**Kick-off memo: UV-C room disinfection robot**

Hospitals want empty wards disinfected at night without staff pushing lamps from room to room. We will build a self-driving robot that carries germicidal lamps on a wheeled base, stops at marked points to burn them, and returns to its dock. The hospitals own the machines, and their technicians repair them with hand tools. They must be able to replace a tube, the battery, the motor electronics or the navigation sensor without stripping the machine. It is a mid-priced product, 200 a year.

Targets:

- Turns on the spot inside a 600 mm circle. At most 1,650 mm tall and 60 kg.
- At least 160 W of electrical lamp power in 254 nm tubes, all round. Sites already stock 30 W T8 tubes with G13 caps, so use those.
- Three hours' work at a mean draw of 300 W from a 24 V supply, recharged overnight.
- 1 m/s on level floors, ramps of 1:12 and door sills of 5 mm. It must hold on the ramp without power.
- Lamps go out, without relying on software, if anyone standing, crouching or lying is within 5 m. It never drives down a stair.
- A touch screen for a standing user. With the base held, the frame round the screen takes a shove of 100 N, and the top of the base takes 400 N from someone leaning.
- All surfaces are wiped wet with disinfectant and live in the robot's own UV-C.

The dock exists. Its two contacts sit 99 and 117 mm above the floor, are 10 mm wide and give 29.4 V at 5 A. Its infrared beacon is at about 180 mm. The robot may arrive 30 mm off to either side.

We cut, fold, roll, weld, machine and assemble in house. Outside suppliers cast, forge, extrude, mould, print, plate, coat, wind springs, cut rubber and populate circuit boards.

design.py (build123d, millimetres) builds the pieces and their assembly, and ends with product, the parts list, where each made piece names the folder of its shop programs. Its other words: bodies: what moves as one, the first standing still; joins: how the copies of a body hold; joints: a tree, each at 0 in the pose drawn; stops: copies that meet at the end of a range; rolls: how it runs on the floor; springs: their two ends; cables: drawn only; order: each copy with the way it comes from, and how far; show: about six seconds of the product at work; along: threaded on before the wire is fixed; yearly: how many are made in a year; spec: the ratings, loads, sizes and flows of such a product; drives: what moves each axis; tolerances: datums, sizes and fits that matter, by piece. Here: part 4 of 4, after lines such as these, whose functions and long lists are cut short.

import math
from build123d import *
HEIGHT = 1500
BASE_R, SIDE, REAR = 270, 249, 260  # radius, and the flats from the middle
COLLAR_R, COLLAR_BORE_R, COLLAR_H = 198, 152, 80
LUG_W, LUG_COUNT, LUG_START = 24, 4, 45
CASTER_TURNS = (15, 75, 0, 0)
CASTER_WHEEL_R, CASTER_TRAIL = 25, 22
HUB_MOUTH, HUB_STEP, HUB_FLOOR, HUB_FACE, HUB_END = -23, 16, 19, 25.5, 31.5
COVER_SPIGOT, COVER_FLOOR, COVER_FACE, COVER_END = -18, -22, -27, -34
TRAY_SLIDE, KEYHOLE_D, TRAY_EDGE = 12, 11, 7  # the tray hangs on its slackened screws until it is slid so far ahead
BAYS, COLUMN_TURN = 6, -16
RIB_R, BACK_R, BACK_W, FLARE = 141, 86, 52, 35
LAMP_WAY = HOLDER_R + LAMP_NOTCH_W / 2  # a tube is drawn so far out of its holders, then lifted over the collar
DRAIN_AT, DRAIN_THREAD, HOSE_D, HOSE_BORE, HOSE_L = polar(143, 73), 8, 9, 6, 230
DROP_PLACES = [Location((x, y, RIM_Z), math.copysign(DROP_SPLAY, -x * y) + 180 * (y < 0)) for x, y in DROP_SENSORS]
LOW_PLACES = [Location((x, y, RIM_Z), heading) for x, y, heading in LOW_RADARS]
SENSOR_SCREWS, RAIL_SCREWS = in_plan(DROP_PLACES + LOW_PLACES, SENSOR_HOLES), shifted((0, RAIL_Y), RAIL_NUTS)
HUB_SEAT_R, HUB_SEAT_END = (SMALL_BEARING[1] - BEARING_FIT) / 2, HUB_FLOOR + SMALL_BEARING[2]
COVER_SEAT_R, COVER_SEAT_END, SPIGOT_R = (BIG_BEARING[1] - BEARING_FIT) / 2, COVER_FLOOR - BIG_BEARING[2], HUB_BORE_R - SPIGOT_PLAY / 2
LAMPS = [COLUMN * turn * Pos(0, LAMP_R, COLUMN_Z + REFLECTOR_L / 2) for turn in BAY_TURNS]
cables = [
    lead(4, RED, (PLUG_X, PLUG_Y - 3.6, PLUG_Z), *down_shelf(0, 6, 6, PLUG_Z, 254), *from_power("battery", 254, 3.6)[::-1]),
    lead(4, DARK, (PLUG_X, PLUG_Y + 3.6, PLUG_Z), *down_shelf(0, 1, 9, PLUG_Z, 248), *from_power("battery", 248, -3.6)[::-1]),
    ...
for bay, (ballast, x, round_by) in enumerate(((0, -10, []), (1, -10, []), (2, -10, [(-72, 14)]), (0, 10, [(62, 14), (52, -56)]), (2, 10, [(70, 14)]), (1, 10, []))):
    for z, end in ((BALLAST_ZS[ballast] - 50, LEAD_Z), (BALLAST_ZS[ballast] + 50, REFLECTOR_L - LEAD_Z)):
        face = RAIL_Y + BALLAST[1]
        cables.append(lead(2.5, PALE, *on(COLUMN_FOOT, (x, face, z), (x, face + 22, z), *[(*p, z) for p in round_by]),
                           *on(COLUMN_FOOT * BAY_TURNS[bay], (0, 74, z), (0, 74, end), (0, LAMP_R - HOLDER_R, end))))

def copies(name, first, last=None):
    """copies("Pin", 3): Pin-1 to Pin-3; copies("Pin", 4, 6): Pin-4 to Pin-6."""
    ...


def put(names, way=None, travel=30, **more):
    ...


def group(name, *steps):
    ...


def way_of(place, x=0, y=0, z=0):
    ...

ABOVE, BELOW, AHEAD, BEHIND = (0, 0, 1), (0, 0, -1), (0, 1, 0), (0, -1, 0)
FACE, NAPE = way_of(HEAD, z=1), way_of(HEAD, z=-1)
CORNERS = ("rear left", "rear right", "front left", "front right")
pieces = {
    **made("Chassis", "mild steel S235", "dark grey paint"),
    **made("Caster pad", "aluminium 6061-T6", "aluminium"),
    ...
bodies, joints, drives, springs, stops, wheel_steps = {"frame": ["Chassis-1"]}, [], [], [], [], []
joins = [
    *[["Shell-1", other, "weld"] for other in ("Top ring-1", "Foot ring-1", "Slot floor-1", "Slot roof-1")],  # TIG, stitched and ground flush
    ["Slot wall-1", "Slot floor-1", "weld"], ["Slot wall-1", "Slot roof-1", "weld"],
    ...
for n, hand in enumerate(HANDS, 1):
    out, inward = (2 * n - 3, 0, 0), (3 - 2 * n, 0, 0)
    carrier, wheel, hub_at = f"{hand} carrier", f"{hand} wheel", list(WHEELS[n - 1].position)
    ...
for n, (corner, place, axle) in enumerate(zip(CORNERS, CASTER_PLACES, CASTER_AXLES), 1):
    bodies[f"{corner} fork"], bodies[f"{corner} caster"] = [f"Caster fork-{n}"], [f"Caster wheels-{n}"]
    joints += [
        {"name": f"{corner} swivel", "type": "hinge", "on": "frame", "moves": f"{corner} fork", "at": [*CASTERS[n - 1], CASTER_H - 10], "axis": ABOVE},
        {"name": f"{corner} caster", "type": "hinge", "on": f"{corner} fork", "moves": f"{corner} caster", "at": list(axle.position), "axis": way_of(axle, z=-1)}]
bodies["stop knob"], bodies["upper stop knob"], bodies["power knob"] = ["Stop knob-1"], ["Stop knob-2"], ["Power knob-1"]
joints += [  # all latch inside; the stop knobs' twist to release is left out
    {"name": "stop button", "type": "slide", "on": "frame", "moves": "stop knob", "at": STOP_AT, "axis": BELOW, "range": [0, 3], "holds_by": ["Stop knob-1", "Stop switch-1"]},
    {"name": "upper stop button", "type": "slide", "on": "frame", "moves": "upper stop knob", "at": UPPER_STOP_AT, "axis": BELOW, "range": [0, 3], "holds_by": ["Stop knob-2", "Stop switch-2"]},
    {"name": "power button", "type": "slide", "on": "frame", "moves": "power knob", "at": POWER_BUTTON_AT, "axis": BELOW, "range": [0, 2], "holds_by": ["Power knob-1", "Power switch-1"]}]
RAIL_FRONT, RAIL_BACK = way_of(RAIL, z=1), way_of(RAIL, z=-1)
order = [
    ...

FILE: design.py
    # On a stand, from below; they are changed the same way.
    group("driver", put("Driver hatch-1"), put("Motor driver-1", ABOVE), put(copies("Driver screw", 4), ABOVE)), put("@driver", BELOW, 90), put(copies("Hatch screw", 4), BELOW),
    group("lidar", put("Lidar stand-1"), put("Lidar-1", ABOVE), put(copies("Lidar screw", 4), BELOW)), put("@lidar", BELOW, 190), put(copies("Stand screw", 4), BELOW),
    put(copies("Drop sensor", len(DROP_PLACES)) + copies("Low radar", len(LOW_PLACES)), BELOW), put(copies("Sensor screw", len(SENSOR_SCREWS)), BELOW),
    # Four of the tray's screws stay in, 3 mm slack; tray and pack are hung on them, and they are tightened.
    put(copies("Tray screw", 4), BELOW), group("pack", put("Battery tray-1"), put("Battery-1", ABOVE, 60)), put("@pack", path=[[0, TRAY_SLIDE, 0], [0, 0, -200]]),
    put("Tray screw-5", BELOW), put("Battery plug-1", path=[[-14, 0, 0], [0, 0, -80]]),
    put("Seat-1", ABOVE, 40), put(copies("Seat screw", 4), ABOVE),
    group("rail", put("Ballast rail-1"), put(copies("Rail nut", 6), RAIL_BACK), put(copies("Rail nut", 7, 8), ABOVE), put(copies("Rail nut", 9, 10), BELOW),
          put("Head socket-1", BELOW), put("Head socket nut-1", ABOVE), put(copies("Ballast", 3), RAIL_FRONT), put(copies("Ballast screw", 6), RAIL_FRONT)),
    group("upper plate", put("Upper lamp plate-1"), put(copies("Cap standoff", 4), BELOW)),
    *[group(f"bay {n}", put(f"Reflector-{n}"), put([f"Bay grommet-{n}", f"Bay grommet-{n + BAYS}"], way_of(lamp, y=-1))) for n, lamp in enumerate(LAMPS, 1)],
    # Rail, rods and each reflector stand fast before the next comes. The upper plate carries no lead; with it off, one bay lifts out and bares the ballasts.
    group("column", put("Lower lamp plate-1"), put(["Column grommet-1", "Well dam-1"], ABOVE), put("Drain barb-1", BELOW),
          put("@rail", ABOVE), put(copies("Rail screw", 2), BELOW), put("Fan-1", BELOW), put("Fan guard-1", BELOW), put(copies("Fan screw", 4), BELOW, 40),
          put(copies("Tie rod", BAYS), ABOVE), put(copies("Tie nut", 6), BELOW),
          *[step for n in range(1, BAYS + 1) for step in (put(f"@bay {n}", ABOVE), put(f"Lamp holder-{n}", ABOVE), put(copies("Holder screw", 2 * n - 1, 2 * n), ABOVE))],
          put("@upper plate", ABOVE), put(copies("Rail screw", 3, 4), ABOVE),
          *[put(names, path=[[0, 0, -20], way_of(lamp, y=RIB_R)]) for n, lamp in enumerate(LAMPS, BAYS + 1) for names in (f"Lamp holder-{n}", copies("Holder screw", 2 * n - 1, 2 * n))],
          put(copies("Tie washer", 6), ABOVE), put(copies("Tie nut", 7, 12), ABOVE)),
    # The column's leads hang from its foot, and are plugged in beside the seat before the deck goes on.
    put("@column", ABOVE, 60), put(copies("Column screw", BAYS), ABOVE), put("Drain hose-1", BELOW, HOSE_L),
    *[group(f"lug {n}", put(f"Collar lug-{n}"), put(f"Lug nut-{n}", ABOVE)) for n in range(1, LUG_COUNT + 1)],
    group("collar", put("Collar top-1"), put(["Collar band-1", "Collar liner-1"], BELOW), *[put(f"@lug {n}", BELOW) for n in range(1, LUG_COUNT + 1)]),
    group("deck", put("Deck-1"), put("@collar", ABOVE), put(copies("Collar screw", LUG_COUNT), BELOW), put("Well seal-1", BELOW),
          put(["Stop switch-1", "Stop knob-1"], ABOVE, 40), put(["Power switch-1", "Power knob-1"], ABOVE, 40), put(copies("Button nut", 2), BELOW, 40)),
    put("@deck", ABOVE, 1000), put(copies("Deck screw", 8), ABOVE),
    # A tube is changed the same way, with the cap off.
    *[put([f"UV lamp-{n}", f"Lamp cap-{n}", f"Lamp cap-{n + BAYS}"], path=[way_of(lamp, y=LAMP_WAY), [0, 0, COLLAR_H + 20], way_of(lamp, y=BASE_R)], turn={"at": list(lamp.position), "axis": ABOVE, "angle": 90})
      for n, lamp in enumerate(LAMPS, 1)],
    group("bracket", put("Screen bracket-1"), put(copies("Panel standoff", 4), FACE), put(copies("Display pad", 2), FACE), put("Panel computer-1", NAPE), put(copies("Panel screw", 4), NAPE)),
    group("screen", put("Bezel-1"), put(copies("Bezel insert", 8), NAPE), put("Screen border-1", FACE), put(["Display-1", "Presence radar-4"], NAPE),
          put("@bracket", NAPE), put(copies("Bracket screw", 4), NAPE)),
    group("cap", put("Cap top-1"), put("Cap band-1", BELOW), put("Stop pod-1", ABOVE), put("Neck-1", ABOVE), put("Neck plate-1", FACE, 60),
          put(["Stop switch-2", "Stop knob-2"], ABOVE, 40), put("Button nut-3", BELOW, 40)),
    put("Head coupling-1", ABOVE), put("@cap", ABOVE, 100), put(copies("Cap screw", 4), ABOVE),
    put("Head shell-1", FACE, 60), put("Backing plate-1", FACE, 50), put(copies("Neck screw", 4), FACE, 50),
    put(["Speaker-1", "Antenna-1", *copies("Presence radar", 3)], FACE, 50), put("@screen", FACE, 50), put(copies("Head screw", 4), NAPE, 50),
]


def swivels(heading):
    """All casters trail this way: 0 when the robot backs, 180 when it goes ahead."""
    return {f"{corner} swivel": heading - turn for corner, turn in zip(CORNERS, CASTER_TURNS)}


def drive_to(mm, travelled):
    return {"roll": mm, **{f"{corner} caster": -math.degrees(travelled / CASTER_WHEEL_R) for corner in CORNERS}}


product = {
    "name": "UV-C disinfection robot",
    "yearly": 200,
    "pieces": pieces, "bodies": bodies, "joins": joins, "joints": joints, "drives": drives, "stops": stops, "springs": springs, "cables": cables, "order": order,
    "tolerances": {name: {"features": [{"at": [r, 0, z], "size": "JS7"}]} for name, r, z in (  # the bearing seats are drawn in the middle of N7
        ("Hub", HUB_SEAT_R, (HUB_FLOOR + HUB_SEAT_END) / 2), ("Hub cover", COVER_SEAT_R, (COVER_FLOOR + COVER_SEAT_END) / 2))},
    "rolls": {"along": AHEAD, "wheels": [["left wheel", "Tyre-1"], ["right wheel", "Tyre-2"]]},
    "show": [
        {"move": {**swivels(0), **drive_to(-40, 40)}, "seconds": 0.6},
        {"move": drive_to(-400, 400), "seconds": 1.8},
        {"light": True, "seconds": 1.2},
        {"move": {**swivels(180), **drive_to(-350, 450)}, "seconds": 0.8},
        {"move": drive_to(300, 1100), "seconds": 2.2},
    ],
    "spec": {"size": [2 * SIDE, BASE_R + REAR, HEIGHT], "grams": 52000, "volts": 24, "watts": 300, "run_hours": 3,
             "loads": [{"on": "Bezel-1", "newtons": 100, "way": NAPE}, {"on": "Collar top-1", "newtons": 400, "way": BELOW}]},  # what head and collar bear, with the base held: a shove, a person leaning
}
